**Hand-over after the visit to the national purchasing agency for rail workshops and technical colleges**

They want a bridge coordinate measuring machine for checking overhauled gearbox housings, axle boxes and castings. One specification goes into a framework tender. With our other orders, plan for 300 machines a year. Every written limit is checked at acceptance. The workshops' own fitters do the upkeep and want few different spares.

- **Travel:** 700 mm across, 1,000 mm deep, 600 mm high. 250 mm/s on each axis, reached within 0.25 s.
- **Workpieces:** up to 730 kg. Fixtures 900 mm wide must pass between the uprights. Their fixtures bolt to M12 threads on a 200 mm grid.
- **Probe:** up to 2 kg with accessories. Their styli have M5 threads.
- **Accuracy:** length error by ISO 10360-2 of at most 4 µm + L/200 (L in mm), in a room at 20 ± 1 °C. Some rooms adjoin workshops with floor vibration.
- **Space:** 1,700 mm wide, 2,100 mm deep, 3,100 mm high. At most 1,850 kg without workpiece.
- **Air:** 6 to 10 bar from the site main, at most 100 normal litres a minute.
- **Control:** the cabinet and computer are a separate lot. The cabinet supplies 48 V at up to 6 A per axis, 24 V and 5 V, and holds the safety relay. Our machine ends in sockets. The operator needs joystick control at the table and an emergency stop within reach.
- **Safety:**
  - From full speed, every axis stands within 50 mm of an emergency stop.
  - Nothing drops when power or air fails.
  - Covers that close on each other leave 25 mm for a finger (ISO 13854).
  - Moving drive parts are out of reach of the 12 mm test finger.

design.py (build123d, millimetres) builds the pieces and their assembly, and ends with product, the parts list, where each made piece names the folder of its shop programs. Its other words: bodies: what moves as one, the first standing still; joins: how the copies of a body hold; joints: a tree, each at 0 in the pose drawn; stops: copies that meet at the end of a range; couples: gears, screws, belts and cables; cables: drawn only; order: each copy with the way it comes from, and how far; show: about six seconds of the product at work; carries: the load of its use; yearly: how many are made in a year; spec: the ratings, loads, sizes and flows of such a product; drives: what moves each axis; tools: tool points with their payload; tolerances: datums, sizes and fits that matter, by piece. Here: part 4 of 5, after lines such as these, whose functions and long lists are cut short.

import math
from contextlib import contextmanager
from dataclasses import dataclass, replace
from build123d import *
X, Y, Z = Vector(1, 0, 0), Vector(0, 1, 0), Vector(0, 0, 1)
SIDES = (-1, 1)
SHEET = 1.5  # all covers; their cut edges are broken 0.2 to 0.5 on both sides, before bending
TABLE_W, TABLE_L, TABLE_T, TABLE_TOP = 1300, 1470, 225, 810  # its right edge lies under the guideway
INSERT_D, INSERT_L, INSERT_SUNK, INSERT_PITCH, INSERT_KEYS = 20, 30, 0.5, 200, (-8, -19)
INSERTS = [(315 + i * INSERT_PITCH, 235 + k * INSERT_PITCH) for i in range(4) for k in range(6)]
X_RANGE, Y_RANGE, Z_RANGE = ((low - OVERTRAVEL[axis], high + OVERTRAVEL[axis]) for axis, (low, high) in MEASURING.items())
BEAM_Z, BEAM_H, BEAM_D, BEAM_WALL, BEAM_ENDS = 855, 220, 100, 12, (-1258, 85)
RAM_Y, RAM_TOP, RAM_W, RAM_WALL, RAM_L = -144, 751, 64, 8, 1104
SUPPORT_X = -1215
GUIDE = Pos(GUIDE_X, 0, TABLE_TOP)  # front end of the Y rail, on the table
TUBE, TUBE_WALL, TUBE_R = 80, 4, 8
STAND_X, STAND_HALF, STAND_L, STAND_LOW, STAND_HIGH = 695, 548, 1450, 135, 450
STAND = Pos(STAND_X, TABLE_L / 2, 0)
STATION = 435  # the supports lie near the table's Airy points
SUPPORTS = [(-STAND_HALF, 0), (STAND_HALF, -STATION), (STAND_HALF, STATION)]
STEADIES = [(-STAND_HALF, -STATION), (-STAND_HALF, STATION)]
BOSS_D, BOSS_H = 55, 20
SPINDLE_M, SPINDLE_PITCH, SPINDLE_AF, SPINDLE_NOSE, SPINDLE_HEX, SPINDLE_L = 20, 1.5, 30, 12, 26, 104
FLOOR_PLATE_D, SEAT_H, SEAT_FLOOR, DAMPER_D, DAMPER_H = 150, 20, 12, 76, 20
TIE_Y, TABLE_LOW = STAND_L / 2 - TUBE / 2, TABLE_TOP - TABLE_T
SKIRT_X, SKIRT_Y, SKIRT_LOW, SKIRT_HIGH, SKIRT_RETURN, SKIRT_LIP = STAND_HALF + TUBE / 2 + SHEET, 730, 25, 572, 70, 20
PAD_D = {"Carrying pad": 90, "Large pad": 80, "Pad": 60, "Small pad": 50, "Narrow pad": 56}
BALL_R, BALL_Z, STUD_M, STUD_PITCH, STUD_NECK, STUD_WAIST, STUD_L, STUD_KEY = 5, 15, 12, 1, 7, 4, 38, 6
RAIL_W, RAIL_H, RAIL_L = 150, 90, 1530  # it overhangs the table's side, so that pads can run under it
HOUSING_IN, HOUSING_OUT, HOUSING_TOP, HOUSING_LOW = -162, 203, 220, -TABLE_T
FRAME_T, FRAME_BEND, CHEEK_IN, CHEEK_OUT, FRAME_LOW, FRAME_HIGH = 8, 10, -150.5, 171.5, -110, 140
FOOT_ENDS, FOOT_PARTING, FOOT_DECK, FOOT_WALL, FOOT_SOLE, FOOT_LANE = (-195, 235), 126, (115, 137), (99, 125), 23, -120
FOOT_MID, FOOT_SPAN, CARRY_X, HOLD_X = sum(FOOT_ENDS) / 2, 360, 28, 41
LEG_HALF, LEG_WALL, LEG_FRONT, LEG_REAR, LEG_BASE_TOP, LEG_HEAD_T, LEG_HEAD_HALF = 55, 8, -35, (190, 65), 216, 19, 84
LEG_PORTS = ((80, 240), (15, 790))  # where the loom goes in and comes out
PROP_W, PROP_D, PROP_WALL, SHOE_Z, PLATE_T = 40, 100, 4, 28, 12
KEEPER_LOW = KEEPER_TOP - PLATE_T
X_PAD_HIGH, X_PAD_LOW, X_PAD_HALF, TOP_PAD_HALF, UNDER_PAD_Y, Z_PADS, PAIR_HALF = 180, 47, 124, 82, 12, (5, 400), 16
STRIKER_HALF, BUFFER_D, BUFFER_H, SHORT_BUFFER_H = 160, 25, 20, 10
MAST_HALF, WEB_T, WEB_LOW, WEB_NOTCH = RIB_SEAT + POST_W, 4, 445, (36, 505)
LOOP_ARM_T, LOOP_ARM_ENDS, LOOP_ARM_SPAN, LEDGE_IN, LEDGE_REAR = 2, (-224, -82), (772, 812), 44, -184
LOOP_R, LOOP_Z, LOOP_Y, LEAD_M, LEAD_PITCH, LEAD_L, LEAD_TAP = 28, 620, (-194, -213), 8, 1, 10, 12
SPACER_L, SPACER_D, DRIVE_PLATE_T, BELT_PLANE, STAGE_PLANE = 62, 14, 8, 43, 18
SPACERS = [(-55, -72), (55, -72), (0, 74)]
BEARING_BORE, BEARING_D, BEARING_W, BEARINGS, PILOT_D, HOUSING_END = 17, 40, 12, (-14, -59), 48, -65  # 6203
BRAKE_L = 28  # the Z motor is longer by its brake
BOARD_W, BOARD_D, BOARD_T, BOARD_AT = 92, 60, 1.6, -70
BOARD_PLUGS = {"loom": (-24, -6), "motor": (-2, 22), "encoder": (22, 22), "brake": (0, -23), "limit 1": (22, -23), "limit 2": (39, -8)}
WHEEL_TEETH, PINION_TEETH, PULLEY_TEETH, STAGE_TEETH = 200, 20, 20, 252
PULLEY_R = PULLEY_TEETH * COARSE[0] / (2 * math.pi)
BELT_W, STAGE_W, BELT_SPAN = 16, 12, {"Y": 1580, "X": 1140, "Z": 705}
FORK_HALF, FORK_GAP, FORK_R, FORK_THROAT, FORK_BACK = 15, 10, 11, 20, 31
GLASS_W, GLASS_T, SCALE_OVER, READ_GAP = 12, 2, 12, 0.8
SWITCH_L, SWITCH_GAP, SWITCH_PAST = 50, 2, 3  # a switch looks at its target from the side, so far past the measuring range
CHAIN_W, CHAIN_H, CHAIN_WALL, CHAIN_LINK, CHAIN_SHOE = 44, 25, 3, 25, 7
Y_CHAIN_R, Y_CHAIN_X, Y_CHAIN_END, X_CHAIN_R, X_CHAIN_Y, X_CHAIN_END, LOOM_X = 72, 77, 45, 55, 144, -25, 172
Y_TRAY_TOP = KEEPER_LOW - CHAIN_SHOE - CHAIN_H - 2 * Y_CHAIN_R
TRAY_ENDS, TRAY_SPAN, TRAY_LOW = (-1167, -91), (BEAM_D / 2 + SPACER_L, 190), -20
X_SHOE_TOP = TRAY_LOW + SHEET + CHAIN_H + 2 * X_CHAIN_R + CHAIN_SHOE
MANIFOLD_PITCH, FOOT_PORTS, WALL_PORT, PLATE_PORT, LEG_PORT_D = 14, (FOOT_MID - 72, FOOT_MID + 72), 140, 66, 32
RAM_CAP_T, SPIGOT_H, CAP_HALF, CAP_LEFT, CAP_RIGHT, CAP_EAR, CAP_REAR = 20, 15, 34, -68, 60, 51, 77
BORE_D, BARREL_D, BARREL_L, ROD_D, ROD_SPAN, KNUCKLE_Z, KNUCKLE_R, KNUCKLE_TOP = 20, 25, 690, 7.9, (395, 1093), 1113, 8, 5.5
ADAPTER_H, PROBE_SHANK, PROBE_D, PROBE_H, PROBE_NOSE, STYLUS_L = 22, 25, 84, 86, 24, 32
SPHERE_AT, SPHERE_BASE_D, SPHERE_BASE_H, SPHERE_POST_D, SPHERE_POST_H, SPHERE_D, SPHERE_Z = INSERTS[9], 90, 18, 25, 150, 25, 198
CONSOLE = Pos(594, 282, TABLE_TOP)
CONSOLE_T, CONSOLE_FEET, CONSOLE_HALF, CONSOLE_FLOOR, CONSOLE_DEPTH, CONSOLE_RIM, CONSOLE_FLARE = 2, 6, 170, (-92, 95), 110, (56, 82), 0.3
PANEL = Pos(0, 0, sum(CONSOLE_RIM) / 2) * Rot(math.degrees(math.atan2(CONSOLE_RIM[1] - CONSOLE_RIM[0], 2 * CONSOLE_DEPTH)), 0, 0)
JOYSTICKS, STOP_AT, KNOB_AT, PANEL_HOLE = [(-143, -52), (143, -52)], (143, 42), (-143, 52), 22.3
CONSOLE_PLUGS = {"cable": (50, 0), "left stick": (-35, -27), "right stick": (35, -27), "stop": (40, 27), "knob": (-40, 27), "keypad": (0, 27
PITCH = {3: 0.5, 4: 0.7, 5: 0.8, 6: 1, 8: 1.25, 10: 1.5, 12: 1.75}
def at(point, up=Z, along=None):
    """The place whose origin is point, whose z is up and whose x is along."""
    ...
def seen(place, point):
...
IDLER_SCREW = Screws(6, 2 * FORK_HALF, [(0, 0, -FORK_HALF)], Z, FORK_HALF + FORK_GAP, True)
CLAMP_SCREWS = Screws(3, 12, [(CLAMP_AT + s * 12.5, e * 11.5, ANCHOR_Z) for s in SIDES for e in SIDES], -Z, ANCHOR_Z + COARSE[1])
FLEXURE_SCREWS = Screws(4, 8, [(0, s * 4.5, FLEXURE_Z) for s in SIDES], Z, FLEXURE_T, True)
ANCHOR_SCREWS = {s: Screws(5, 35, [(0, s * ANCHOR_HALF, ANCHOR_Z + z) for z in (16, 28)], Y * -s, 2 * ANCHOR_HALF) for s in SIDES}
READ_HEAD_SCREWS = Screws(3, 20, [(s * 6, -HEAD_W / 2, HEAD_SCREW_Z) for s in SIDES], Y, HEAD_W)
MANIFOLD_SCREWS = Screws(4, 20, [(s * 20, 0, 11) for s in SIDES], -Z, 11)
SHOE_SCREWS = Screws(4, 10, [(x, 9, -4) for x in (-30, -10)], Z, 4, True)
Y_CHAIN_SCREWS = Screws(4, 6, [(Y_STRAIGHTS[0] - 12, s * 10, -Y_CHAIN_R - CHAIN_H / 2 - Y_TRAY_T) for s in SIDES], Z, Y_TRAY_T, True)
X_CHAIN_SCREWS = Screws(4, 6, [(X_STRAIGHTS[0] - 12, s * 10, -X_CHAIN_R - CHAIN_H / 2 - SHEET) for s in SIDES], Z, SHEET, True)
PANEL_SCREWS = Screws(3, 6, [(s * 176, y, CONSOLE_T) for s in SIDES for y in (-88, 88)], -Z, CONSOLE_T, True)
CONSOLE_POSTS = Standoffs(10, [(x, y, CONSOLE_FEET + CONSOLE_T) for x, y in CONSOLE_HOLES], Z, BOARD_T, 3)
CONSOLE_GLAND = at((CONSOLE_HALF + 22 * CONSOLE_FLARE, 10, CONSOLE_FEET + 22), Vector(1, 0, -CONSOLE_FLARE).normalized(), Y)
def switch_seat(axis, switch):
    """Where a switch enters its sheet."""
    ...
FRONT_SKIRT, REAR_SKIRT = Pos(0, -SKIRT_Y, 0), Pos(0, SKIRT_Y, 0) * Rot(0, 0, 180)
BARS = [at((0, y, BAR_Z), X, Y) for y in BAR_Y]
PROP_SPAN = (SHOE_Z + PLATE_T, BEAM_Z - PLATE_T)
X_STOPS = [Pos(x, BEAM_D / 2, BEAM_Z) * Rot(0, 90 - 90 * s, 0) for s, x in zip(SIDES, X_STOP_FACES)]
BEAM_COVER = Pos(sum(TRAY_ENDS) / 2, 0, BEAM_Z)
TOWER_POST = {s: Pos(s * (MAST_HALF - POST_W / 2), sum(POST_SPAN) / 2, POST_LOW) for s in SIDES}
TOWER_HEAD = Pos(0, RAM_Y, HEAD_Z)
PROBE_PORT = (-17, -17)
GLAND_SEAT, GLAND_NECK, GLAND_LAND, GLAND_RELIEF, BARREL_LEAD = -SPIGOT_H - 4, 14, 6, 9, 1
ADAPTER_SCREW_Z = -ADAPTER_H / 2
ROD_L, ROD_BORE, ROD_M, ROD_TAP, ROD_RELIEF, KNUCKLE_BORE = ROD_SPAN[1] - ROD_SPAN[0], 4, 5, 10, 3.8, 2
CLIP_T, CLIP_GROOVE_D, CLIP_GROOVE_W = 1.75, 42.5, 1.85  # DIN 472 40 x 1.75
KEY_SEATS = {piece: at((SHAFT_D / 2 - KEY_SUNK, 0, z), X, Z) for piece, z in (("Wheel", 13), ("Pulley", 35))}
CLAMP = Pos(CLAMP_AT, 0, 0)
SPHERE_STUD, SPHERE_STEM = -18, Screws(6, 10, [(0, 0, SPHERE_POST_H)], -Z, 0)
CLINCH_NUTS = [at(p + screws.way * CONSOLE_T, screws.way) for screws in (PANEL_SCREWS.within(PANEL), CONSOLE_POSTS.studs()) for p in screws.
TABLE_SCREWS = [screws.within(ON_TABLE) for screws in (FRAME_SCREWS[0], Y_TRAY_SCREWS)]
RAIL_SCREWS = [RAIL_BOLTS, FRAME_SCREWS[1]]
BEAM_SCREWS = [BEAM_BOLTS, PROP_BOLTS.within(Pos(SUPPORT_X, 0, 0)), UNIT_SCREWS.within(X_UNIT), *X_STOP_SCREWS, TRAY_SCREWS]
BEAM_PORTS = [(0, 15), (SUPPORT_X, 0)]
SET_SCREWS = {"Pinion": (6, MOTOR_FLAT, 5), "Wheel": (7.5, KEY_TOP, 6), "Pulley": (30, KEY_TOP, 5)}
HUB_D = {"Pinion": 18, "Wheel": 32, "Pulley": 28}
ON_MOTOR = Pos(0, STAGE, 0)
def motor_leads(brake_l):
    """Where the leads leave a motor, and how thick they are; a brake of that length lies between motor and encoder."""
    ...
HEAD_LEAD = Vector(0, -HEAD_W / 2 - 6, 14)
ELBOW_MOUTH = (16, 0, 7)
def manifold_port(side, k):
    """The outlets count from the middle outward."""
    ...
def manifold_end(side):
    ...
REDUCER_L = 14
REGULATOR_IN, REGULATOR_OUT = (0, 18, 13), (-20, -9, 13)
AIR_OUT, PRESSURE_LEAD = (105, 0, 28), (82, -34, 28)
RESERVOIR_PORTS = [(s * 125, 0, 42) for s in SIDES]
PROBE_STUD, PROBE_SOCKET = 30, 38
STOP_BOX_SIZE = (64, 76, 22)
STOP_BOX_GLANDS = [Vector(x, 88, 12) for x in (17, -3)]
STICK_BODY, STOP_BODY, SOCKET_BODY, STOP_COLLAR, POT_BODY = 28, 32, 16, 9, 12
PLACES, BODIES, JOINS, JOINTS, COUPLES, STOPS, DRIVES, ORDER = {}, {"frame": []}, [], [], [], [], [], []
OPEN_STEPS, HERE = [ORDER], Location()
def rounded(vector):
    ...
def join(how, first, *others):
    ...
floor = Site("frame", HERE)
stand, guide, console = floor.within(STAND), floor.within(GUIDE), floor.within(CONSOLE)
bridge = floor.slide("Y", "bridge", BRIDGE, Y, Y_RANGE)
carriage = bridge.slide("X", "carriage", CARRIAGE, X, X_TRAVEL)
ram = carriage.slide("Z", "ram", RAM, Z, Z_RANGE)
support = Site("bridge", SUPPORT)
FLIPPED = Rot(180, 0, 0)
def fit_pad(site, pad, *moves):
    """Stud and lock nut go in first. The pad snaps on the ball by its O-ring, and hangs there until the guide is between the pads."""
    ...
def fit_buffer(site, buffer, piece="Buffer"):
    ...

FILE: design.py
def fit_switch(site, axis, switch):
    way = switch[1]
    site.put("Limit switch", at(*switch), way * -(SWITCH_DEPTH[axis] + STOP_T + 2))
    site.put("Lock nut M12x1", at(switch_seat(axis, switch) - way * STOP_T, -way), way * -(SWITCH_L - SWITCH_DEPTH[axis]))


def fit_scale(site, axis, place, guide):
    join("glue", guide, site.within(place).put(f"{axis} scale", HERE, Z * 20))


def fit_dowels(site, casting, spots, second_pin):
    first, second = (Vector(spot) - Z * DOWEL_SUNK for spot in spots)
    join("press", casting, site.put("Dowel", at(first), Z * 25), site.put(second_pin, at(second, Z, second - first), Z * 25))


def fit_unit(site, piece, place, screws, travel=40):
    site.within(place).put(piece, HERE, Z * travel)
    site.within(place).screw(screws)


def fit_manifold(site, place, spare, travel=40):
    unit = site.within(place)
    manifold = unit.put("Manifold", HERE, Z * travel)
    unit.screw(MANIFOLD_SCREWS)
    for side, k in spare:
        join("press", manifold, unit.put("Blanking plug 4", at(manifold_port(side, k), Y * side), Y * 9 * side))
    return unit, manifold


def fit_head(site, place, move=Y * -20):
    site.within(place).put("Read head", HERE, move)
    site.within(place).screw(READ_HEAD_SCREWS)


def fit_shoe(site, place):
    site.within(place).put("Chain shoe", HERE, Z * -30)
    site.within(place).screw(SHOE_SCREWS)


def fit_anchor(site, axis, place):
    with site.within(place).group(f"{axis} anchor", Y * 40) as clamp:
        clamp.put("Belt anchor", HERE)
        clamp.put("Flexure", HERE, Z * -10)
        clamp.screw(FLEXURE_SCREWS)
    clamp.screw(ANCHOR_SCREWS[1])


def fit_hub(site, piece):
    height, flat, length = SET_SCREWS[piece]
    if piece in KEY_SEATS:
        site.put("Key", KEY_SEATS[piece], X * 10)
    name = site.put(piece, HERE, Z * 60)
    site.put(f"Set screw M4x{length}", at((flat + length, 0, height), X), X * 14)
    return name


def fit_drive(site, axis, place, *moves, screws_by=()):
    """Motor, reduction belt, shaft with the axis belt's pulley, and junction board, on three spacers."""
    unit = site.within(place)
    shaft, rotor = unit.hinge(f"{axis} shaft"), unit.hinge(f"{axis} rotor", ON_MOTOR.inverse())
    unit.put_all("Spacer", [Pos(x, y, 0) for x, y in SPACERS], Z * -30)
    with unit.group(f"{axis} drive", *moves):
        spindle = shaft.put("Drive shaft", HERE)
        for z, move in zip(BEARINGS, (Z * 70, Z * -15)):
            join("press", spindle, unit.step([unit.copy("Bearing outer ring", Pos(0, 0, z)), shaft.copy("Bearing inner ring", Pos(0, 0, z))], move)[1])
        join("snap", unit.put("Bearing housing", HERE, Z * 120), unit.put("Circlip", Pos(0, 0, BEARINGS[1] - CLIP_GROOVE_W), Z * -10))
        unit.put("Drive plate", HERE, Z * 70)
        unit.screw(HOUSING_SCREWS)
        kind = "Brake motor" if axis == "Z" else "Motor"
        motor = unit.step([unit.copy(kind, ON_MOTOR.inverse()), rotor.copy(f"{kind} rotor")], Z * -40)
        unit.screw(MOTOR_SCREWS)
        pinion, wheel, pulley = fit_hub(rotor, "Pinion"), fit_hub(shaft, "Wheel"), fit_hub(shaft, "Pulley")
        belt = unit.thread("Reduction belt", at(Z * STAGE_PLANE, Z, -Y))
        unit.posts(BOARD_POSTS)
        unit.put("Junction board", BOARD, Z * -20)
        unit.screw(BOARD_POSTS.screws())
    unit.screw(UNIT_SCREWS, then=screws_by)
    COUPLES.append({"follows": rotor.body, "drive": shaft.body, "ratio": WHEEL_TEETH / PINION_TEETH, "between": [pinion, wheel], "belt": belt})
    # 0.3 N m rated and 0.72 peak at the motor, 10 to 1, 90 % efficient, on the pulley's 15.9 mm
    DRIVES.append({"joint": axis, "by": motor, "rated": 170, "peak": 400, "speed": 250, "brake": axis == "Z"})
    return pulley


def belt_place(axis):
    """On the drive pulley, with x toward the idler."""
    unit, way = {"Y": (Y_UNIT, -Y), "X": (X_UNIT, -X), "Z": (Z_UNIT, Z)}[axis]
    return at(seen(unit, Z * BELT_PLANE), heading(unit, Z), way)


def idler_site(site, axis):
    return site.within(belt_place(axis) * Pos(BELT_SPAN[axis], 0, 0))


def fit_fork(site, axis, gap, wall, length):
    """The fork hangs on a screw through its support, which draws the belt to 250 N a strand and is locked by a nut."""
    fork = idler_site(site, axis)
    fork.screw(Screws(8, length, [(FORK_BACK + gap + wall, 0, 0)], -X, wall + gap))
    fork.put("Lock nut M8", at((FORK_BACK + gap, 0, 0), -X), X * -22)
    fork.put("Idler fork", HERE, X * -15)


def fit_belt(site, axis, pulley, mover, place, side):
    """The endless belt goes over the pulley's free end and into the empty fork; then the idler goes into its loop, and the axle through both."""
    belt, fork, clamp = site.thread(f"{axis} belt", belt_place(axis)), idler_site(site, axis), mover.within(place)
    _, idler = fork.step([fork.copy("Idler sleeve"), fork.hinge(f"{axis} idler").copy("Idler")], X * -40)
    fork.screw(IDLER_SCREW)
    jaw = clamp.put("Belt jaw", CLAMP, Z * -3, Y * 50 * side)
    clamp.put("Belt cap", CLAMP, Y * 50 * side)
    clamp.screw(CLAMP_SCREWS)
    wheel, way = site.frame * belt_place(axis), Vector(next(joint["axis"] for joint in JOINTS if joint["name"] == axis))
    sense = heading(wheel, Z).cross(heading(clamp.frame, Z)).dot(way)
    COUPLES.append({"follows": f"{axis} shaft", "drive": axis, "ratio": round(sense * math.degrees(1 / PULLEY_R), 4), "between": [pulley, jaw], "belt": belt})
    COUPLES.append({"follows": f"{axis} idler", "drive": f"{axis} shaft", "ratio": 1, "between": [idler, pulley], "belt": belt})


def add_stops(axis, span, buffers, strikers):
    STOPS.extend({"joint": axis, "at": end, "between": [buffer, striker]} for end, buffer, striker in zip(span, buffers, strikers))


def fit_spindle(spot, face, way, nose):
    """Screws into the boss whose outer face is at that height, and points that way."""
    stand.put("Lock nut M20x1.5", at((*spot, face), way), way * 20)
    return stand.put("Spindle", at((*spot, nose), -way), way * 90)


def build_stand():
    spots, low, high = SUPPORTS + STEADIES, STAND_LOW - TUBE / 2 - BOSS_H, STAND_HIGH + TUBE / 2 + BOSS_H
    plates = stand.put_all("Floor plate", [Pos(x, y, 0) for x, y in SUPPORTS])
    with stand.group("stand", Z * 60):
        rails, posts = [], []
        for z, turns in ((STAND_LOW, (Rot(0, 180, 0), FLIPPED)), (STAND_HIGH, (Rot(0, 0, 180), HERE))):
            rails.append(stand.put_all("Stand rail", [Pos(s * STAND_HALF, 0, z) * turn for s, turn in zip(SIDES, turns)], *[Z * 100] * len(rails)))
            for tie in stand.put_all("Stand tie", [Pos(0, s * TIE_Y, z) for s in SIDES], Z * 100):
                join("weld", tie, *rails[-1])
            posts = posts or [stand.put_all("Stand post", [Pos(s * STAND_HALF, k * STATION, (STAND_LOW + STAND_HIGH) / 2) for k in (-1, 0, 1)], Z * 100) for s in SIDES]
        for level, z, way in zip(rails, (low, high - BOSS_H), (-Z, Z)):
            for rail, under in zip(level, posts):
                join("weld", rail, *under)
            for (x, _), boss in zip(spots, stand.put_all("Stand boss", [Pos(x, y, z) for x, y in spots], way * 30)):
                join("weld", level[x > 0], boss)
        feet = [fit_spindle(spot, low, -Z, SEAT_FLOOR if spot in SUPPORTS else 1) for spot in spots]
        heads = [fit_spindle(spot, high, Z, TABLE_LOW - (DAMPER_H + SEAT_FLOOR if spot in SUPPORTS else 1)) for spot in spots]
    seats = stand.put_all("Damper plate", [Pos(x, y, TABLE_LOW - DAMPER_H) * FLIPPED for x, y in SUPPORTS], Z * 30)
    dampers = stand.put_all("Damper", [Pos(x, y, TABLE_LOW - DAMPER_H) for x, y in SUPPORTS], Z * 30)
    with floor.group("table", Z * 100):
        table = floor.put("Table", Pos(0, 0, TABLE_TOP))
        join("glue", table, *floor.put_all("Table insert", [Pos(x, y, TABLE_TOP - INSERT_SUNK) for x, y in INSERTS], Z * 40))
        join("glue", table, guide.put("Y rail", HERE, Z * 50))
        guide.put_all(f"Cap screw M12x{RAIL_BOLTS.length}", [at(p, -Z) for p in RAIL_BOLTS.points], Z * -260)
    for plate, foot, head, seat, damper in zip(plates, feet, heads, seats, dampers):
        join("rests", foot, plate)
        join("rests", seat, head)
        join("glue", damper, seat)
        join("rests", table, damper)
    return table


def build_guideway(table):
    for piece, screws, place, switch in zip(("Front frame", "Rear frame"), FRAME_SCREWS, SWITCH_BRACKETS, Y_SWITCHES):
        guide.put(piece, HERE, screws.way * -120)
        guide.screw(screws)
        guide.put("Switch bracket", place, screws.way * 20)
        guide.screw(SWITCH_BRACKET_SCREWS.within(place))
        fit_switch(guide, "Y", switch)
    fit_scale(guide, "Y", Y_SCALE, table)
    pulley = fit_drive(guide, "Y", Y_UNIT, Z * -70, X * 300, screws_by=[Z * -30, X * 250])
    fit_fork(guide, "Y", 9, FRAME_T, 25)
    return [fit_buffer(guide, buffer) for buffer in Y_BUFFERS], pulley

def build_bridge(buffers, pulley):
    with bridge.group("foot", Z * 200):
        foot = bridge.put("Foot", HERE)
        fit_manifold(bridge, FOOT_MANIFOLD, [(-1, -1), (-1, 1), (-1, 3)], 100)
        for pad in FOOT_TOP_PADS + FOOT_SIDE_PADS:
            fit_pad(bridge, pad, Z * -100)
        fit_anchor(bridge, "Y", Y_CLAMP)
        fit_dowels(bridge, foot, LEG_DOWELS, "Diamond pin")
    fit_head(bridge, Y_HEAD)
    with bridge.group("keeper", Z * -100):
        bridge.put("Keeper", HERE)
        for pad in HOLD_DOWN_PADS:
            fit_pad(bridge, pad)
        fit_shoe(bridge, Y_SHOE)
        bridge.put_all("Keeper block", KEEPER_BLOCKS, Z * 20)
    bridge.screw(*KEEPER_SCREWS)
    with guide.group("Y chain", Z * -200):
        guide.put("Y chain tray", HERE)
        guide.put("Y chain", Y_CHAIN, Z * 40)
        guide.screw(Y_CHAIN_SCREWS.within(Y_CHAIN))
    guide.screw(Y_TRAY_SCREWS)
    add_stops("Y", Y_RANGE, buffers, [foot] * 2)
    fit_belt(guide, "Y", pulley, bridge, Y_CLAMP, 1)
    with guide.group("band", Z * 80):
        join("glue", guide.put("Band", BARS[0]), *guide.put_all("Band bar", BARS, X * 330))
    guide.screw(*BAR_SCREWS[0], *BAR_SCREWS[1])
    with bridge.group("drive leg", Z * 60):
        leg = bridge.put("Drive leg", HERE)
        join("glue", leg, *bridge.put_all("Cable bush", [at((LEG_HALF, y, z), X) for y, z in LEG_PORTS], X * 12))
        fit_dowels(bridge, leg, BEAM_DOWELS, "Dowel")
    bridge.screw(LEG_BOLTS)
    with support.group("support leg", Z * 60):
        join("weld", support.put("Support tube", HERE), support.put("Support shoe", Pos(0, 0, SHOE_Z), Z * -20), support.put("Support head", Pos(0, 0, PROP_SPAN[1]), Z * 20))
        fit_pad(support, SUPPORT_PAD)
    beam = bridge.put("Beam", HERE, Z * 60)
    bridge.screw(BEAM_BOLTS)
    support.screw(PROP_BOLTS)
    fit_scale(bridge, "X", X_SCALE, beam)
    x_buffers = []
    for piece, place, screws, (face, way), switch in zip(("Idler stop", "Drive stop"), X_STOPS, X_STOP_SCREWS, X_BUFFERS, X_SWITCHES):
        bridge.put(piece, place, Y * 40)
        bridge.screw(screws)
        if piece == "Drive stop":
            bridge.put("Buffer washer", at(face, way), way * 12)
            face = Vector(face) + way * WASHER_T
        x_buffers.append(fit_buffer(bridge, (face, way)))  # before the switch, which would be in its way
        fit_switch(bridge, "X", switch)
    fit_fork(bridge, "X", 9, STOP_T, 20)
    return x_buffers, fit_drive(bridge, "X", X_UNIT, Z * -100)


def build_carriage(buffers, pulley):
    with carriage.group("carriage", Z * 300):
        casting = carriage.put("Carriage", HERE)
        join("press", casting, *carriage.put_all("Pad pin", PAD_PINS, Y * -20))
        unit, manifold = fit_manifold(carriage, Z_MANIFOLD, [(1, -1), (1, 1), (-1, 3)], 130)
        join("press", manifold, *(unit.put(piece, at(manifold_end(s), X * s), X * 9 * s) for s, piece in zip(SIDES, ("Tube reducer", "Blanking plug 6"))))
        for pad in X_TOP_PADS + X_FRONT_PADS + Z_REAR_PADS:
            fit_pad(carriage, pad)
        for pad in Z_SIDE_PADS:
            fit_pad(carriage, pad, Y * -100)
    z_pulley = fit_drive(carriage, "Z", Z_UNIT, Z * -200)
    with carriage.group("rear plate", Y * 100):
        plate = carriage.put("Rear plate", HERE)
        fit_manifold(carriage, X_MANIFOLD, [(-1, 1)])
        for pad in X_REAR_PADS:
            fit_pad(carriage, pad)
        fit_unit(carriage, "Regulator", REGULATOR, REGULATOR_SCREWS)
        fit_anchor(carriage, "X", X_CLAMP)
        carriage.put("Chain bracket", HERE, Y * 30)
        carriage.screw(BRACKET_SCREWS)
        fit_shoe(carriage, X_SHOE)
    carriage.screw(REAR_PLATE_SCREWS)
    with carriage.group("tie", Z * -60):
        carriage.put("Tie", HERE)
        for pad in X_UNDER_PADS:
            fit_pad(carriage, pad)
    carriage.screw(*TIE_SCREWS)
    fit_head(carriage, X_HEAD, Z * 60)
    add_stops("X", X_TRAVEL, buffers, [plate] * 2)
    fit_belt(bridge, "X", pulley, carriage, X_CLAMP, -1)
    return casting, z_pulley


def build_ram(casting, pulley):
    rod, adapter = carriage.within(Pos(0, RAM_Y, 0)), ram.within(Pos(0, 0, -RAM_L))
    with ram.group("ram", Z * 1200):
        rod.put("Piston rod", Pos(0, 0, ROD_SPAN[0]))
        rod.put("Piston", Pos(0, 0, ROD_SPAN[0]), Z * -20)
        rod.put("Piston seal", Pos(0, 0, ROD_SPAN[0]), Z * -10)
        gland, barrel, cap = ram.put("Gland", HERE, Z * 400), ram.put("Barrel", Pos(0, 0, GLAND_SEAT), Z * -400), ram.put("Ram cap", HERE, Z * 400)
        join("glue", gland, barrel, cap)
        ram.put("Lead socket", PROBE_PLUG, Z * 15)
        join("glue", ram.put("Ram", HERE, Z * -750), cap, adapter.put("Probe adapter", HERE, Z * -30))
        buffers = [fit_buffer(ram, buffer, "Short buffer") for buffer in Z_BUFFERS]
        fit_anchor(ram, "Z", Z_CLAMP)
    for place, pad in zip(FRONT_PLATES, Z_FRONT_PADS):
        with carriage.group(f"front plate {len(PLACES.get('Front plate', [])) + 1}", Y * -60):
            carriage.put("Front plate", place)
            fit_pad(carriage, pad)
        carriage.screw(FRONT_PLATE_SCREWS.within(place))
    with carriage.group("left post", X * -60):
        fit_scale(carriage, "Z", Z_SCALE, carriage.put("Tower post", TOWER_POST[-1]))
    carriage.put("Tower post", TOWER_POST[1], X * 60)
    carriage.screw(*POST_SCREWS.values())
    fit_head(ram, Z_HEAD)
    with carriage.group("loop arm", X * 60):
        carriage.put("Loop arm", HERE)
        carriage.put_all("Lead socket", LOOP_SOCKETS, Z * -15)
        carriage.put_all("Lock nut M8x1", [Pos(place.position + Z * LOOP_ARM_T) for place in LOOP_SOCKETS], Z * 15)
    carriage.screw(LOOP_ARM_SCREWS)
    head = carriage.put("Tower head", TOWER_HEAD, Z * 30)
    carriage.screw(HEAD_SCREWS)
    cup = carriage.put("Knuckle cup", TOWER_HEAD, Z * 20)
    join("rests", cup, head)
    join("rests", rod.put("Knuckle", Pos(0, 0, KNUCKLE_Z), Z * 40), cup)
    carriage.put("Air elbow", ELBOW, Z * 10)
    add_stops("Z", Z_RANGE, buffers, [casting, head])
    fit_fork(carriage, "Z", 9, PLATE_T, 30)
    fit_belt(carriage, "Z", pulley, ram, Z_CLAMP, 1)
    with carriage.group("tower web", Y * 2, Z * 80, Y * 100):
        carriage.put("Tower web", HERE)
        fit_switch(carriage, "Z", Z_SWITCHES[0])
    carriage.screw(WEB_SCREWS)
    fit_switch(carriage, "Z", Z_SWITCHES[1])
    ram.put("Probe", PROBE, Z * -45)
    adapter.put("Set screw M6x16", at((0, PROBE_SHANK / 2 + 16, ADAPTER_SCREW_Z), Y), Y * 25)
    ram.put("Stylus", PROBE * Pos(0, 0, -PROBE_H - PROBE_NOSE), Z * -10)


def fit_covers():
    bridge.put_all("Spacer", [at(p, -Y) * Pos(0, 0, SHEET) for p in TRAY_SCREWS.points], Y * 30)
    with bridge.group("beam cover", Y * 100):
        bridge.put("Beam cover", BEAM_COVER)
        bridge.put("X chain", X_CHAIN, Z * 200)
        bridge.screw(X_CHAIN_SCREWS.within(X_CHAIN))
    bridge.put_all(f"Cap screw M6x{TRAY_SCREWS.length}", [at(p, Y) for p in TRAY_SCREWS.points], Y * 170)
    for site, name, out, posts in ((bridge, "Drive leg", 1, DRIVE_COVER_POSTS), (support, "Support leg", -1, SUPPORT_COVER_POSTS)):
        site.posts(*posts.values(), then=[Y * -250])
        site.put(f"{name} back", HERE, Y * 350)
        site.put(f"{name} cover", HERE, X * 220 * out)
        site.screw(*(side.screws() for side in posts.values()))
    carriage.posts(*HOOD_POSTS.values(), *TOWER_POSTS.values())
    for piece, move in (("Left wing", X * -120), ("Right wing", X * 120), ("Tower back", X * -220), ("Tower front", X * 220)):
        carriage.put(piece, HERE, move)
    carriage.screw(*TOWER_SCREWS.values(), *(side.screws() for side in TOWER_POSTS.values()))
    carriage.put("Hood", HERE, Y * -220)
    carriage.screw(*(side.screws() for side in HOOD_POSTS.values()))
    stand.put("Front skirt", FRONT_SKIRT, Y * -100)
    with stand.group("rear skirt", Y * 100):
        stand.put("Rear skirt", REAR_SKIRT)
        for piece, place, screws in (("Air unit", AIR_UNIT, AIR_UNIT_SCREWS), ("Reservoir", RESERVOIR, RESERVOIR_SCREWS)):
            fit_unit(stand, piece, place, screws)
            stand.within(place).nuts(screws)
    for s in SIDES:
        stand.put("Side skirt", Pos(s * SKIRT_X, 0, 0) * Rot(0, 0, 90 - 90 * s), X * 60 * s)
    stand.screw(*SKIRT_SCREWS.values(), *SIDE_SCREWS.values())
    guide.posts(*INNER_POSTS.values(), *OUTER_POSTS.values())
    guide.put("Inner cover", HERE, Z * 460)
    guide.put("Outer cover", HERE, X * 150)
    with guide.group("front cap", Y * -160):
        guide.put("Front cap", HERE)
        guide.put("Cable gland", Pos(*STOP_INLET, HOUSING_LOW) * FLIPPED, Z * -15)
        guide.put("Gland nut", Pos(*STOP_INLET, HOUSING_LOW + SHEET), Z * 15)
        box = guide.within(STOP_BOX)
        box.step([box.copy("Stop box"), box.copy("Stop box button", Pos(0, 0, STOP_BOX_SIZE[2]))], Z * 20)
        box.screw(STOP_BOX_SCREWS)
    with guide.group("rear cap", Y * 300):
        guide.put("Rear cap", HERE)
        guide.put_all("Socket", [at(p, Y) for p in SOCKETS[:3]], Y * 25)
        guide.put_all("Signal socket", [at(p, Y) for p in SOCKETS[3:5]], Y * 25)
        guide.put("Stop socket", at(SOCKETS[5], Y), Y * 25)
        guide.put_all("Panel nut M22x1", [at(Vector(p) - Y * SHEET, -Y) for p in SOCKETS], Y * -25)
        guide.put_all("Cable gland", [Pos(*inlet, HOUSING_LOW) * FLIPPED for inlet in (HOSE_INLET, LEAD_INLET)], Z * -15)
        guide.put_all("Gland nut", [Pos(*inlet, HOUSING_LOW + SHEET) for inlet in (HOSE_INLET, LEAD_INLET)], Z * 15)
    guide.screw(INNER_LID_SCREWS, OUTER_LID_SCREWS, *(posts.screws() for side in (INNER_POSTS, OUTER_POSTS) for posts in side.values()))


def fit_accessories(table):
    sphere, panel = floor.within(Pos(*SPHERE_AT, TABLE_TOP)), console.within(PANEL)
    sphere.put("Sphere base", HERE, Z * 20)
    sphere.put("Sphere post", HERE, Z * 45)
    sphere.put("Reference sphere", Pos(0, 0, SPHERE_POST_H), Z * 15)
    with console.group("console", Z * 30):
        tray = console.put("Console tray", HERE)
        for place in CLINCH_NUTS:
            from_inside = [X * math.copysign(40, -place.position.X), Z * 60] if place.position.Z > CONSOLE_FEET + CONSOLE_T else []
            join("press", tray, console.put("Clinch nut", place, heading(place, Z) * 4, *from_inside))
        feet = console.put_all("Rubber foot", [Pos(s * (CONSOLE_HALF - 25), e * 70, CONSOLE_FEET) for s in SIDES for e in SIDES], Z * -10)
        gland = console.within(CONSOLE_GLAND)
        gland.put("Cable gland", HERE, Z * 15)
        gland.put("Gland nut", Pos(0, 0, -CONSOLE_T) * FLIPPED, Z * -15)
        console.posts(CONSOLE_POSTS)
        console.put("Console board", CONSOLE_BOARD_AT, Z * 80)
        console.screw(CONSOLE_POSTS.screws())
        with panel.group("console panel", Z * 50):
            join("glue", panel.put("Console panel", HERE), panel.put("Keypad", Pos(0, 0, CONSOLE_T), Z * 10))
            panel.put_all("Joystick", [Pos(x, y, CONSOLE_T) for x, y in JOYSTICKS], Z * 40)
            panel.step([panel.copy("Stop button", Pos(*STOP_AT, CONSOLE_T)), panel.copy("Stop button head", Pos(*STOP_AT, CONSOLE_T + STOP_COLLAR))], Z * 40)
            panel.put_all("Panel nut M22x1", [Pos(x, y, 0) * FLIPPED for x, y in (*JOYSTICKS, STOP_AT)], Z * -40)
            pot = panel.put("Potentiometer", Pos(*KNOB_AT, 0), Z * -25)
            panel.put("Panel nut M7", Pos(*KNOB_AT, CONSOLE_T), Z * 20)
            join("press", pot, panel.put("Knob", Pos(*KNOB_AT, 0), Z * 15))
        panel.screw(PANEL_SCREWS)
    join("glue", tray, *feet)
    JOINS.extend([foot, table, "rests"] for foot in feet)


BOARD = at((0, BOARD_AT, -DRIVE_PLATE_T - BOARD_POSTS.length), -Z, X)
CONSOLE_BOARD_AT = Pos(0, 0, CONSOLE_FEET + CONSOLE_T + CONSOLE_POSTS.length)
ELBOW, PROBE = at((0, RAM_Y, KNUCKLE_Z + KNUCKLE_TOP), Z, Y), Pos(0, 0, -RAM_L - ADAPTER_H)
PROBE_PLUG = Pos(*PROBE_PORT, RAM_CAP_T)

granite = build_stand()
build_ram(*build_carriage(*build_bridge(*build_guideway(granite))))
fit_covers()
fit_accessories(granite)


# Cables and hoses. The controller's cabinet feeds the six sockets.
#   48 V, 3 x 6 A peak, from its three amplifiers: sockets 1 to 3, one drive cable (motor cores of 1 mm2) to each junction board, and on to the motor.
#   24 V, 0.3 A, unswitched: the same cables, to the six limit switches.
#   24 V, 0.4 A, from its safety relay: the same cables, to the relay of each junction board and, by the Z board, to the brake, which is held open at 12 V (1.8 W).
#   5 V, 1 A, from its counter card: the same cables to the motors' encoders; socket 4, shielded leads to the three read heads; socket 5, to the probe.
#   Sockets 4 and 5 are keyed apart from the drives', and socket 6 from both. Read heads and probe have sockets of their own, and the ram's two loops plug in at both ends.
#   24 V stop circuit: socket 5 to the pressure switch; socket 6 by one yellow cable to the stop box, and by another on to the console's stop button and board.
#   Either stop button, low air or a limit switch drops the safety relay, which cuts the 48 V and lets the brake close. Each board's relay then lays
#   1 ohm across its motor, which brakes with 400 N from 250 mm/s: the bridge stands within 27 mm, the carriage within 15 and the ram within 9.
#   A key on the cabinet overrides a tripped limit switch, for backing off at creep speed. Each axis is homed on its scale's reference mark.
#   Air, 5 bar: service unit, reservoir (it floats the pads for over a second after the air fails), foot manifold, X manifold; from there
#   the Z manifold, and the counterbalance through its regulator, set to 3.9 bar.

CABLES, BLACK, BLUE, YELLOW = [], "black rubber", "#2f6fc0 plastic", "#c8921c plastic"


def run(site, corners, radius, side=None):
    """Waypoints (body, point, way, side) along straight runs with rounded corners; side is carried round each corner."""
    corners = [seen(site.frame, p) for p in corners]
    runs = [b - a for a, b in zip(corners, corners[1:])]
    ways = [r.normalized() for r in runs]
    side = Plane(corners[0], z_dir=ways[0]).x_dir if side is None else heading(site.frame, side)
    points = [(site.body, corners[0], ways[0], side)]
    for k, (before, after) in enumerate(zip(ways, ways[1:])):
        angle = before.get_angle(after)
        room = min(runs[k].length - (points[-1][1] - corners[k]).length, runs[k + 1].length * (1 if k == len(runs) - 2 else 0.5))
        cut = min(radius * math.tan(math.radians(angle) / 2), room)
        points.append((site.body, corners[k + 1] - before * cut, before, side))
        side = side.rotate(Axis((0, 0, 0), before.cross(after)), angle) if angle > 0.01 else side
        points.append((site.body, corners[k + 1] + after * cut, after, side))
    return [*points, (site.body, corners[-1], ways[-1], side)]


def lane(points, across, up):
    return [(body, point + side * across + way.cross(side) * up, way, side) for body, point, way, side in points]


def lay(d, finish, *parts):
    points = [point for part in parts for point in part]
    points = [p for p, following in zip(points, [*points[1:], None]) if following is None or (following[1] - p[1]).length > 0.5]
    CABLES.append({"d": d, "finish": finish, "through": [[body, rounded(point), rounded(way)] for body, point, way, _ in points]})


def lead(site, d, *corners, finish=BLACK):
    lay(d, finish, run(site, corners, 4 * d))


def hose(site, pad, *corners):
    lead(site, 4, *corners, pad.hose(), finish=BLUE)


def plug(unit, name, above=0):
    return seen(unit * BOARD, (*BOARD_PLUGS[name], BOARD_T + 8 + above))


def into(unit, name):
    return plug(unit, name, 25), plug(unit, name)


def out_of(switch):
    return [Vector(switch[0]) + switch[1] * (-SWITCH_L - beyond) for beyond in (0, 12)]


def into_head(place):
    return [seen(place, HEAD_LEAD - Y * beyond) for beyond in (12, 0)]


def through_chain(site, mover, chain, shoe, r, straights, side):
    fixed = run(site.within(chain), [(straights[0], 0, -r), (-r, 0, -r), (-r, 0, r), (1, 0, r)], r, Y * side)
    return fixed[:-1] + run(mover.within(shoe), [(x, 0, -CHAIN_SHOE - CHAIN_H / 2) for x in (-20, 0)], r, Y * side)


def lay_looms():
    """What goes from the sockets and the service unit through the chains."""
    low, (port_y, port_z), (top_y, top_z) = Y_TRAY_TOP + CHAIN_H / 2 + 2, *LEG_PORTS
    high, x_low, over_deck = KEEPER_LOW - CHAIN_SHOE - CHAIN_H / 2, BEAM_Z + TRAY_LOW + SHEET + CHAIN_H / 2 + 2, FOOT_DECK[1] + 20
    y_chain = run(guide, [(Y_CHAIN_X, 1480, low), (Y_CHAIN_X, 820, low)], 30, X) + through_chain(guide, bridge, Y_CHAIN, Y_SHOE, Y_CHAIN_R, Y_STRAIGHTS, -1)
    rise = run(bridge, [(Y_CHAIN_X, Y_CHAIN_END + 2, high), (Y_CHAIN_X, port_y, high), (LOOM_X, port_y, high), (LOOM_X, port_y, 110)], 30, X)
    leg = run(bridge, [(LOOM_X, port_y, 120), (LOOM_X, port_y, port_z - 90), (0, port_y, port_z + 39), (0, top_y, top_z), (73, top_y, top_z), (73, 170, top_z)], 26, -Y)
    to_leg = lambda point: [point, (128, port_y - 20, point[2]), (128, port_y - 20, 190), (100, port_y - 10, 202)]
    x_way = run(bridge, [(20, 205, top_z - 10), (-60, 205, top_z - 10), (-60, X_CHAIN_Y + 20, 872), (-150, X_CHAIN_Y, 872), (-260, X_CHAIN_Y, x_low), (-600, X_CHAIN_Y, x_low)], 30, Y)
    x_chain = through_chain(bridge, carriage, X_CHAIN, X_SHOE, X_CHAIN_R, X_STRAIGHTS, 1)
    socket = lambda k, dx: run(guide, [Vector(SOCKETS[k]) + Vector(dx, -y, 0) for y in (SOCKET_BODY, 60)], 1)
    to_bridge = lambda k, across, up: (socket(k, across / 2), lane(y_chain + rise, across, up))
    to_carriage = lambda k, across, up: (*to_bridge(k, across, up), lane(leg + x_way + x_chain, across, up))
    chain_z, first = X_SHOE_TOP - CHAIN_SHOE - CHAIN_H / 2, plug(Y_UNIT, "loom")
    lead(guide, 7, Vector(SOCKETS[0]) - Y * SOCKET_BODY, (SOCKETS[0][0], 1664, SOCKETS[0][2]), (-70, first.Y, first.Z), first)
    lay(7, BLACK, *to_bridge(1, -7.5, -3.5), lane(leg, -7.5, -3.5), run(bridge, [(60, 200, 830), (60, 200, plug(X_UNIT, "loom").Z), plug(X_UNIT, "loom", 50), plug(X_UNIT, "loom")], 24))
    lay(7, BLACK, *to_carriage(2, 0, -3.5), run(carriage, [(0, X_CHAIN_Y, chain_z), (30, X_CHAIN_Y, chain_z), (30, X_CHAIN_Y, plug(Z_UNIT, "loom").Z), plug(Z_UNIT, "loom", 50), plug(Z_UNIT, "loom")], 24))
    near, end = into_head(Y_HEAD)
    lay(4, BLACK, *to_bridge(3, -7, 3), run(bridge, [(LOOM_X + 3, port_y + 7, 120), (LOOM_X + 3, port_y + 7, 145), (near.X, port_y + 7, 145), (near.X, port_y + 7, 60), near, end], 12))
    near, end = into_head(X_HEAD)
    lay(4, BLACK, *to_carriage(3, -2.5, 3), run(carriage, [(0, X_CHAIN_Y, chain_z), (116, X_CHAIN_Y, chain_z), (116, 104, 66), (116, 104, near.Z), (116, near.Y, near.Z), near, end], 12))
    near, end = into_head(Z_HEAD)
    ends = [(LOOP_Y[0] - RAM_Y, 34), [(near.X, LOOP_Y[0] - RAM_Y, 34), (near.X, -10, near.Z), end]], [(LOOP_Y[1] - RAM_Y, 46), [(*PROBE_PORT, 46), seen(PROBE_PLUG, Z * LEAD_L)]]
    for k, across, place, ((y, top), on_ram) in zip((3, 4), (2, 6.5), LOOP_SOCKETS, ends):
        mouth, back, side = seen(place, Z * LEAD_L), seen(place, Z * -LEAD_L), MAST_HALF + 6
        lay(4, BLACK, *to_carriage(k, across, 3), run(carriage, [(0, X_CHAIN_Y, chain_z), (50, X_CHAIN_Y, chain_z), (50, X_CHAIN_Y, 330), (side, 70, 470), (side, across - 20, 540), (side, across - 20, 845 + across),
                                                                 (side, back.Y, 845 + across), (back.X, back.Y, 845 + across), back], 16))
        loop_down = run(carriage, [mouth, (mouth.X, mouth.Y, LOOP_Z - LOOP_R), (0, mouth.Y, LOOP_Z - LOOP_R), (0, mouth.Y, LOOP_Z + 1)], LOOP_R)
        lay(4, BLACK, loop_down, run(ram, [(0, y, 20), (0, y, top), *on_ram], 12))
    slack = [(x, y, 190 - RAM_L - 16 * k) for k, (x, y, _) in enumerate(circle_of(4, 24, 225) * 2)]  # lets the probe come out far enough to be unplugged
    lead(ram, 4, seen(PROBE_PLUG, Z * -LEAD_L), *slack, seen(PROBE, Z * (PROBE_SOCKET + 25)), seen(PROBE, Z * PROBE_SOCKET))
    air, tank = (lambda point, place=place: seen(GUIDE.inverse() * STAND * place, point) for place in (AIR_UNIT, RESERVOIR))
    switch, outlet = air(PRESSURE_LEAD), tank(RESERVOIR_PORTS[1])
    lead(guide, 5, Vector(SOCKETS[4]) - Vector(4, SOCKET_BODY, 0), (*LEAD_INLET, SOCKETS[4][2]), (*LEAD_INLET, -280), (switch.X, switch.Y + 10, -330), switch + Z * 30, switch)
    lead(guide, 6, air(AIR_OUT), air(AIR_OUT) + X * 25, tank(RESERVOIR_PORTS[0]) - X * 25, tank(RESERVOIR_PORTS[0]), finish=BLUE)
    supply = run(guide, [outlet, (HOSE_INLET[0], outlet.Y, outlet.Z), (*HOSE_INLET, -300), (*HOSE_INLET, -175), (Y_CHAIN_X + 7, HOSE_INLET[1], low), (Y_CHAIN_X + 7, 1500, low)], 30)
    inlet, outlet = (seen(FOOT_MANIFOLD, manifold_end(s)) for s in (1, -1))
    lay(6, BLUE, supply, lane(y_chain + rise, 7, -3.5), run(bridge, [(LOOM_X - 3.5, port_y - 7, 120), (LOOM_X - 3.5, port_y - 7, over_deck - 4), (0, FOOT_PORTS[1], over_deck), (0, FOOT_PORTS[1], inlet.Z), inlet], 18))
    inlet = seen(X_MANIFOLD, manifold_end(1))
    lay(6, BLUE, run(bridge, [outlet, (0, FOOT_PORTS[0], outlet.Z), (0, FOOT_PORTS[0], over_deck), *to_leg((0, port_y - 20, over_deck))], 18), lane(leg[3:] + x_way + x_chain, 7, -3.5),
        run(carriage, [(15, X_CHAIN_Y, chain_z), (PLATE_PORT, X_CHAIN_Y, chain_z), (PLATE_PORT, X_CHAIN_Y, inlet.Z), (PLATE_PORT, inlet.Y, inlet.Z), inlet], 18))
    port, (near, far) = seen(FOOT_MANIFOLD, manifold_port(-1, -3)), BEAM_PORTS
    lay(4, BLUE, run(bridge, [port, (-36, port.Y, port.Z), (-36, FOOT_PORTS[0], port.Z - 8), (-5.5, FOOT_PORTS[0], port.Z - 8), (-5.5, FOOT_PORTS[0], over_deck - 7), *to_leg((-5.5, port_y - 20, over_deck - 7))], 12), lane(leg[3:5], -7, 3),
        run(bridge, [(*near, 760), (*near, BEAM_Z + 30), (*far, BEAM_Z + 30), (*far, 200), (SUPPORT_X, 10, 85), (SUPPORT_X + 34, 10, 85), *(seen(Pos(SUPPORT_X, 0, 0), p) for p in ((34, 57, 45), SUPPORT_PAD.hose(12), SUPPORT_PAD.hose()))], 12))

def lay_hoses():
    """From each manifold to its pads."""
    port = lambda place, side, k: seen(place, manifold_port(side, k))
    for pad in FOOT_TOP_PADS:
        start = port(FOOT_MANIFOLD, 1, -3 * pad.port.Y)
        hose(bridge, pad, start, (CARRY_X, start.Y, start.Z), pad.hose(30))
    for pad in FOOT_SIDE_PADS:
        start, end = port(FOOT_MANIFOLD, pad.out.X, -2 * pad.port.Y), pad.hose()
        hose(bridge, pad, start, (end.X, start.Y, start.Z), (end.X, start.Y, end.Z))
    for pad in HOLD_DOWN_PADS:
        start, end, side = port(FOOT_MANIFOLD, 1, -pad.port.Y), pad.hose(), RAIL_W / 2 + 14
        hose(bridge, pad, start, (side, start.Y, start.Z), (side, start.Y, end.Z - 4), (end.X, start.Y, end.Z))
    over, before, behind = BEAM_H + 12, -BEAM_D / 2 - 10, BEAM_D / 2 + 5
    up = lambda k: [start := port(X_MANIFOLD, 1, k), (start.X, start.Y, over), (start.X, before, over)]
    down = lambda k, x: [start := port(X_MANIFOLD, -1, k), (start.X, start.Y, 152), (x, behind, 140)]
    for s, top, front, rear, under, x in zip(SIDES, X_TOP_PADS, X_FRONT_PADS, X_REAR_PADS, X_UNDER_PADS, (-74, 36)):
        start = port(X_MANIFOLD, 1, 3 * s)
        hose(carriage, top, start, (start.X, start.Y, top.hose().Z))
        hose(carriage, front, *up(2 * s), (up(2 * s)[0].X, front.hose().Y, X_PAD_HIGH))
        start = port(X_MANIFOLD, -1, 3 * s)
        hose(carriage, rear, start, (start.X, start.Y, 150), (s * 60, rear.hose().Y, 150), (s * 60, rear.hose().Y, X_PAD_HIGH))
        hose(carriage, under, *down(2 * s, x), (x, behind, 40), under.hose(26))
    hose(carriage, X_REAR_PADS[2], *down(-1, -60), X_REAR_PADS[2].hose(20))
    hose(carriage, X_FRONT_PADS[2], *up(1), (up(1)[0].X, before + 3, WALL_PORT - 15), X_FRONT_PADS[2].hose(12))
    inlet = seen(Z_MANIFOLD, manifold_end(-1) - X * REDUCER_L)
    lead(carriage, 4, *up(-1), (0, before, WALL_PORT), (0, inlet.Y, WALL_PORT), inlet, finish=BLUE)
    for pad in Z_SIDE_PADS:
        start, end = port(Z_MANIFOLD, -pad.out.X, -2 * pad.port.Z), pad.hose()
        hose(carriage, pad, start, (end.X, start.Y, start.Z), (end.X, end.Y, start.Z))
    for pad in Z_FRONT_PADS:
        start, end = port(Z_MANIFOLD, -1, -pad.port.Z), pad.hose()
        hose(carriage, pad, start, (46, start.Y, start.Z), (46, end.Y, start.Z), (0, end.Y, start.Z))
    for pad, side in zip(Z_REAR_PADS, (1, -1, 1)):
        start = port(Z_MANIFOLD, side, -3 * pad.port.Z)
        hose(carriage, pad, start, (-26 * side, start.Y, start.Z), (-26 * side, -103, start.Z - 40 * pad.port.Z), pad.hose(40))
    outlet, inlet, out, mouth = seen(X_MANIFOLD, manifold_end(-1)), seen(REGULATOR, REGULATOR_IN), seen(REGULATOR, REGULATOR_OUT), seen(ELBOW, ELBOW_MOUTH)
    lead(carriage, 6, outlet, (-PLATE_PORT, outlet.Y, outlet.Z), (-PLATE_PORT, 115, outlet.Z), (inlet.X, inlet.Y, 235), inlet, finish=BLUE)
    lead(carriage, 4, out, (-84, out.Y, out.Z), (-84, out.Y, 540), (-30, -16, 640), (-30, -16, mouth.Z), (-30, -85, mouth.Z), mouth + Y * 20, mouth, finish=BLUE)


def lay_leads():
    """From each junction board to its motor, encoder, limit switches and brake; and the yellow cables."""
    for site, unit, brake_l in ((guide, Y_UNIT, 0), (bridge, X_UNIT, 0), (carriage, Z_UNIT, BRAKE_L)):
        for name, (end, d) in motor_leads(brake_l).items():
            start, end = plug(HERE, name), Vector(end) - Y * STAGE
            lead(site.within(unit), d, start, start - Z * 22, (end.X, end.Y + 24, end.Z), end)
    under = FRAME_LOW - 15
    for switch, name, y in zip(Y_SWITCHES, ("limit 1", "limit 2"), (1658, 1664)):
        (start, turn), (above, end) = out_of(switch), into(Y_UNIT, name)
        lead(guide, 4, start, turn, (turn.X, y, turn.Z), (turn.X, y, under), (above.X - 8, y, under), (above.X - 8, y, above.Z - 25), above, end)
    back = TRAY_SPAN[1] - 10
    for switch, name, x in zip(X_SWITCHES, ("limit 1", "limit 2"), (-50, -44)):
        (start, _), (above, end) = out_of(switch), into(X_UNIT, name)
        lead(bridge, 4, start, (start.X, back, start.Z), (x, back, start.Z), (x, back, above.Z), (above.X, back, above.Z), end)
    for switch, name, z in zip(Z_SWITCHES, ("limit 1", "limit 2"), (450, 480)):
        (start, turn), (above, end) = out_of(switch), into(Z_UNIT, name)
        lead(carriage, 4, start, turn + Y * 6, (turn.X - 10, above.Y, z), above, end)
    gland, box, supply = CONSOLE * CONSOLE_GLAND, seen(GUIDE * STOP_BOX, STOP_BOX_GLANDS[0]), seen(STOP_BOX, STOP_BOX_GLANDS[1])
    lead(floor, 6, seen(CONSOLE * CONSOLE_BOARD_AT, (*CONSOLE_PLUGS["cable"], 8)), seen(gland, Z * -25), seen(gland, Z * 35), (860, 275, TABLE_TOP + 4), (950, 185, TABLE_TOP + 4), (932, -9, TABLE_TOP + 12), (868, -6, 572),
         (1000, -14, 575), (box.X, box.Y, box.Z - 40), box, finish=YELLOW)
    lead(guide, 6, supply, (supply.X, supply.Y, -290), (*STOP_INLET, -290), (*STOP_INLET, -180), (150, STOP_INLET[1], -180), (150, 120, -218), (150, 1560, -218),
         (SOCKETS[5][0], 1680, SOCKETS[5][2]), Vector(SOCKETS[5]) - Y * SOCKET_BODY, finish=YELLOW)  # on the housing's floor, outside the chain's tray
    for name, spot, body in (*zip(("left stick", "right stick"), JOYSTICKS, [STICK_BODY] * 2), ("stop", STOP_AT, STOP_BODY), ("knob", KNOB_AT, POT_BODY), ("keypad", (0, 60), 0)):
        start, end = seen(CONSOLE_BOARD_AT, (*CONSOLE_PLUGS[name], BOARD_T + 8)), seen(PANEL, (*spot, CONSOLE_T - body))
        lead(console, 3, start, start + Z * 12, end - Z * 14, end)


lay_looms()
lay_hoses()
lay_leads()


# The pieces


def thread(d, pitch, start, end, male=False):
    return {"male": male, "d": d, "pitch": pitch, "from": rounded(start), "to": rounded(end)}


def axial(d, pitch, span, male=False):
    return thread(d, pitch, Z * span[0], Z * span[1], male)


def threads_for(*sets, depth=None):
    return [thread(screws.m, PITCH[screws.m], p, p + screws.way * (depth or screws.depth())) for screws in sets for p in screws.mouths()]


def stud_threads(pads):
    return [thread(STUD_M, STUD_PITCH, pad.above(pad.nut - PLATE_T), pad.above(pad.nut)) for pad in pads]


def switch_threads(axis, switches, place):
    return [thread(STUD_M, STUD_PITCH, *(seen(place.inverse(), switch_seat(axis, switch) - switch[1] * deep) for deep in (0, STOP_T))) for switch in switches]


def hub_thread(piece):
    height, flat, _ = SET_SCREWS[piece]
    return [thread(4, PITCH[4], (flat, 0, height), (HUB_D[piece] / 2, 0, height))]


def bought(name, material, finish, grams, threads=None, **more):
    return {"bought": name, "material": material, "finish": finish, "grams": grams, **({"threads": threads} if threads else {}), **more}


GREY, HOUSING_GREY, BASE_BLACK = "#a6a8a0 paint", "#2d2f33 paint", "#1b1f23 paint"
MADE = [
    ("mild steel S235", BASE_BLACK, ["Stand rail", "Stand tie", "Stand post", "Stand boss"]),
    ("mild steel S235", "zinc steel", ["Floor plate", "Damper plate"]),
    ("steel DC01", BASE_BLACK, ["Front skirt", "Rear skirt", "Side skirt"]),
    ("steel DC01", HOUSING_GREY, ["Inner cover", "Outer cover", "Front cap", "Rear cap", "Y chain tray"]),
    ("mild steel S235", HOUSING_GREY, ["Front frame", "Rear frame", "Chain bracket", "Switch bracket", "Idler stop", "Drive stop"]),
    ("steel C45", "blackened steel", ["Drive shaft"]),
    ("free-cutting steel 11SMnPb30", "zinc steel", ["Spindle"]),
    ("free-cutting steel 11SMnPb30", "blackened steel", ["Sphere post"]),
    ("stainless steel 303", "stainless steel", ["Table insert", "Ball stud", "Knuckle", "Sphere base"]),
    ("stainless steel 304", "stainless steel", ["Barrel", "Piston rod"]),
    ("stainless spring steel 301", "stainless steel", ["Flexure"]),
    ("brass C360", "brass", ["Gland", "Piston", "Knuckle cup"]),
    ("aluminium A356", "aluminium", ["Foot", "Drive leg", "Carriage"]),
    ("aluminium 6061-T6", "black anodised aluminium", list(PAD_D)),
    ("aluminium 6061-T6", "aluminium", ["Support tube", "Support head", "Support shoe", "Keeper", "Keeper block", "Rear plate", "Tie", "Front plate", "Tower post", "Tower web", "Tower head", "Ram cap", "Probe adapter",
                                        "Band bar", "Drive plate", "Bearing housing", "Spacer", "Buffer washer", "Idler fork", "Belt cap", "Belt anchor"]),
    ("aluminium 5052-H32", "aluminium", ["Loop arm"]),
    ("aluminium 5052-H32", GREY, ["Drive leg cover", "Drive leg back", "Support leg cover", "Support leg back", "Hood", "Left wing", "Right wing", "Tower front", "Tower back"]),
    ("aluminium 5052-H32", HOUSING_GREY, ["Beam cover"]),
    ("aluminium 5052-H32", "#1f4660 paint", ["Console tray"]),
    ("aluminium 5052-H32", "#c4c6c4 paint", ["Console panel"]),
    ("FR4", "green", ["Junction board", "Console board"])]
PLANNED_THREADS = {
    "Stand boss": [axial(SPINDLE_M, SPINDLE_PITCH, (0, BOSS_H))], "Spindle": [axial(SPINDLE_M, SPINDLE_PITCH, (SPINDLE_HEX + 4, SPINDLE_L), True)],
    "Ball stud": [axial(STUD_M, STUD_PITCH, (STUD_NECK, STUD_L), True)], "Foot": stud_threads(FOOT_TOP_PADS + FOOT_SIDE_PADS),
    "Carriage": stud_threads(CARRIAGE_PADS), "Rear plate": stud_threads(X_REAR_PADS), "Keeper": stud_threads(HOLD_DOWN_PADS), "Tie": stud_threads(X_UNDER_PADS),
    "Ram cap": [thread(LEAD_M, LEAD_PITCH, PROBE_PLUG.position, PROBE_PLUG.position - Z * LEAD_TAP)],
    "Switch bracket": switch_threads("Y", Y_SWITCHES[:1], SWITCH_BRACKETS[0]), "Tower web": switch_threads("Z", Z_SWITCHES, HERE),
    **{piece: switch_threads("X", [switch], place) for piece, switch, place in zip(("Idler stop", "Drive stop"), X_SWITCHES, X_STOPS)},
    **{piece: [axial(STUD_M, STUD_PITCH, (0, PLATE_T))] for piece in ("Support shoe", "Front plate")},
    "Piston rod": [axial(ROD_M, PITCH[ROD_M], span) for span in ((0, ROD_TAP), (ROD_L - ROD_TAP, ROD_L))], "Piston": [axial(ROD_M, PITCH[ROD_M], (2, 8), True)],
    "Knuckle": [axial(ROD_M, PITCH[ROD_M], [ROD_SPAN[1] - KNUCKLE_Z - z for z in (2, 8)], True)],
    "Table insert": [axial(12, PITCH[12], (-INSERT_L, 0))], "Sphere post": [axial(12, PITCH[12], (SPHERE_STUD, SPHERE_BASE_H - 4), True)]}

MOTOR, IDLER = "DC servo motor 48 V 95 W, 0.3 N m, with encoder of 500 lines", "toothed idler T5, 20 teeth, on ball bearings, bore 6"
BRAKE_MOTOR, MOTOR_THREADS = MOTOR + " and spring-applied brake 0.5 N m, 24 V 7 W", threads_for(MOTOR_SCREWS.within(ON_MOTOR), depth=8)
STOP_STATION, STOP_BUTTON, PANEL_THREAD = "emergency stop station, flat, 2 NC, 24 V", "emergency stop button with yellow collar, 22 mm panel hole, 2 NC, 24 V", [axial(22, 1, (-12, 0), True)]
BOUGHT = {
    "Table": bought("granite surface plate 1300 x 1470 x 225, grade 0", "granite", "#2b292a paint", 1245000, threads_for(*TABLE_SCREWS)),
    "Y rail": bought("granite guide rail 150 x 90 x 1530, lapped", "granite", "#2b292a paint", 59800, threads_for(*RAIL_SCREWS)),
    "Beam": bought("alumina guide beam 220 x 100 x 1343, hollow, ground", "alumina ceramic", "#cfcdc4 paint", 36000, threads_for(*BEAM_SCREWS, depth=BEAM_WALL)),
    "Ram": bought("alumina guide tube 64 x 64 x 1104, ground", "alumina ceramic", "#cfcdc4 paint", 7500),
    "Damper": bought("vibration damping pad 76 x 20, fabric-reinforced, 15 kN", "rubber", "black rubber", 110),
    **{f"{axis} scale": bought(f"glass scale {GLASS_W} x {GLASS_T} x {length}, 20 micron grating with reference mark, on elastic tape", "glass", "clear", round(length * 0.06)) for axis, length in SCALE_L.items()},
    "Read head": bought("optical read head, 0.5 micron, with reference output, 5 V 0.15 A, socket M8", "aluminium", "black plastic", 30),
    "Lead socket": bought("panel socket M8 x 1, keyed, 8 poles, 30 V 1.5 A", "brass", "nickel", 6, [axial(LEAD_M, LEAD_PITCH, (-LEAD_L, 0), True)]),
    "Limit switch": bought("inductive limit switch M12 x 1, 4 mm on all metals, 24 V, NC", "brass and plastic", "nickel", 25, [axial(STUD_M, STUD_PITCH, (-SWITCH_L, 0), True)]),
    **{name: bought(f"rubber stop buffer 25 x {high}, 70 Shore A, stud M6 x 10", "rubber", "black rubber", 8 + 0.6 * high, [axial(6, PITCH[6], (-10, 0), True)]) for name, high in (("Buffer", BUFFER_H), ("Short buffer", SHORT_BUFFER_H))},
    "Motor": bought(MOTOR, "steel", "black steel", 850, MOTOR_THREADS), "Motor rotor": bought(MOTOR, "steel", "steel", 380),
    "Brake motor": bought(BRAKE_MOTOR, "steel", "black steel", 1090, MOTOR_THREADS), "Brake motor rotor": bought(BRAKE_MOTOR, "steel", "steel", 400),
    "Pinion": bought("timing pulley 2 mm, 20 teeth, 12 mm belt, bore 8", "aluminium", "aluminium", 7, hub_thread("Pinion")),
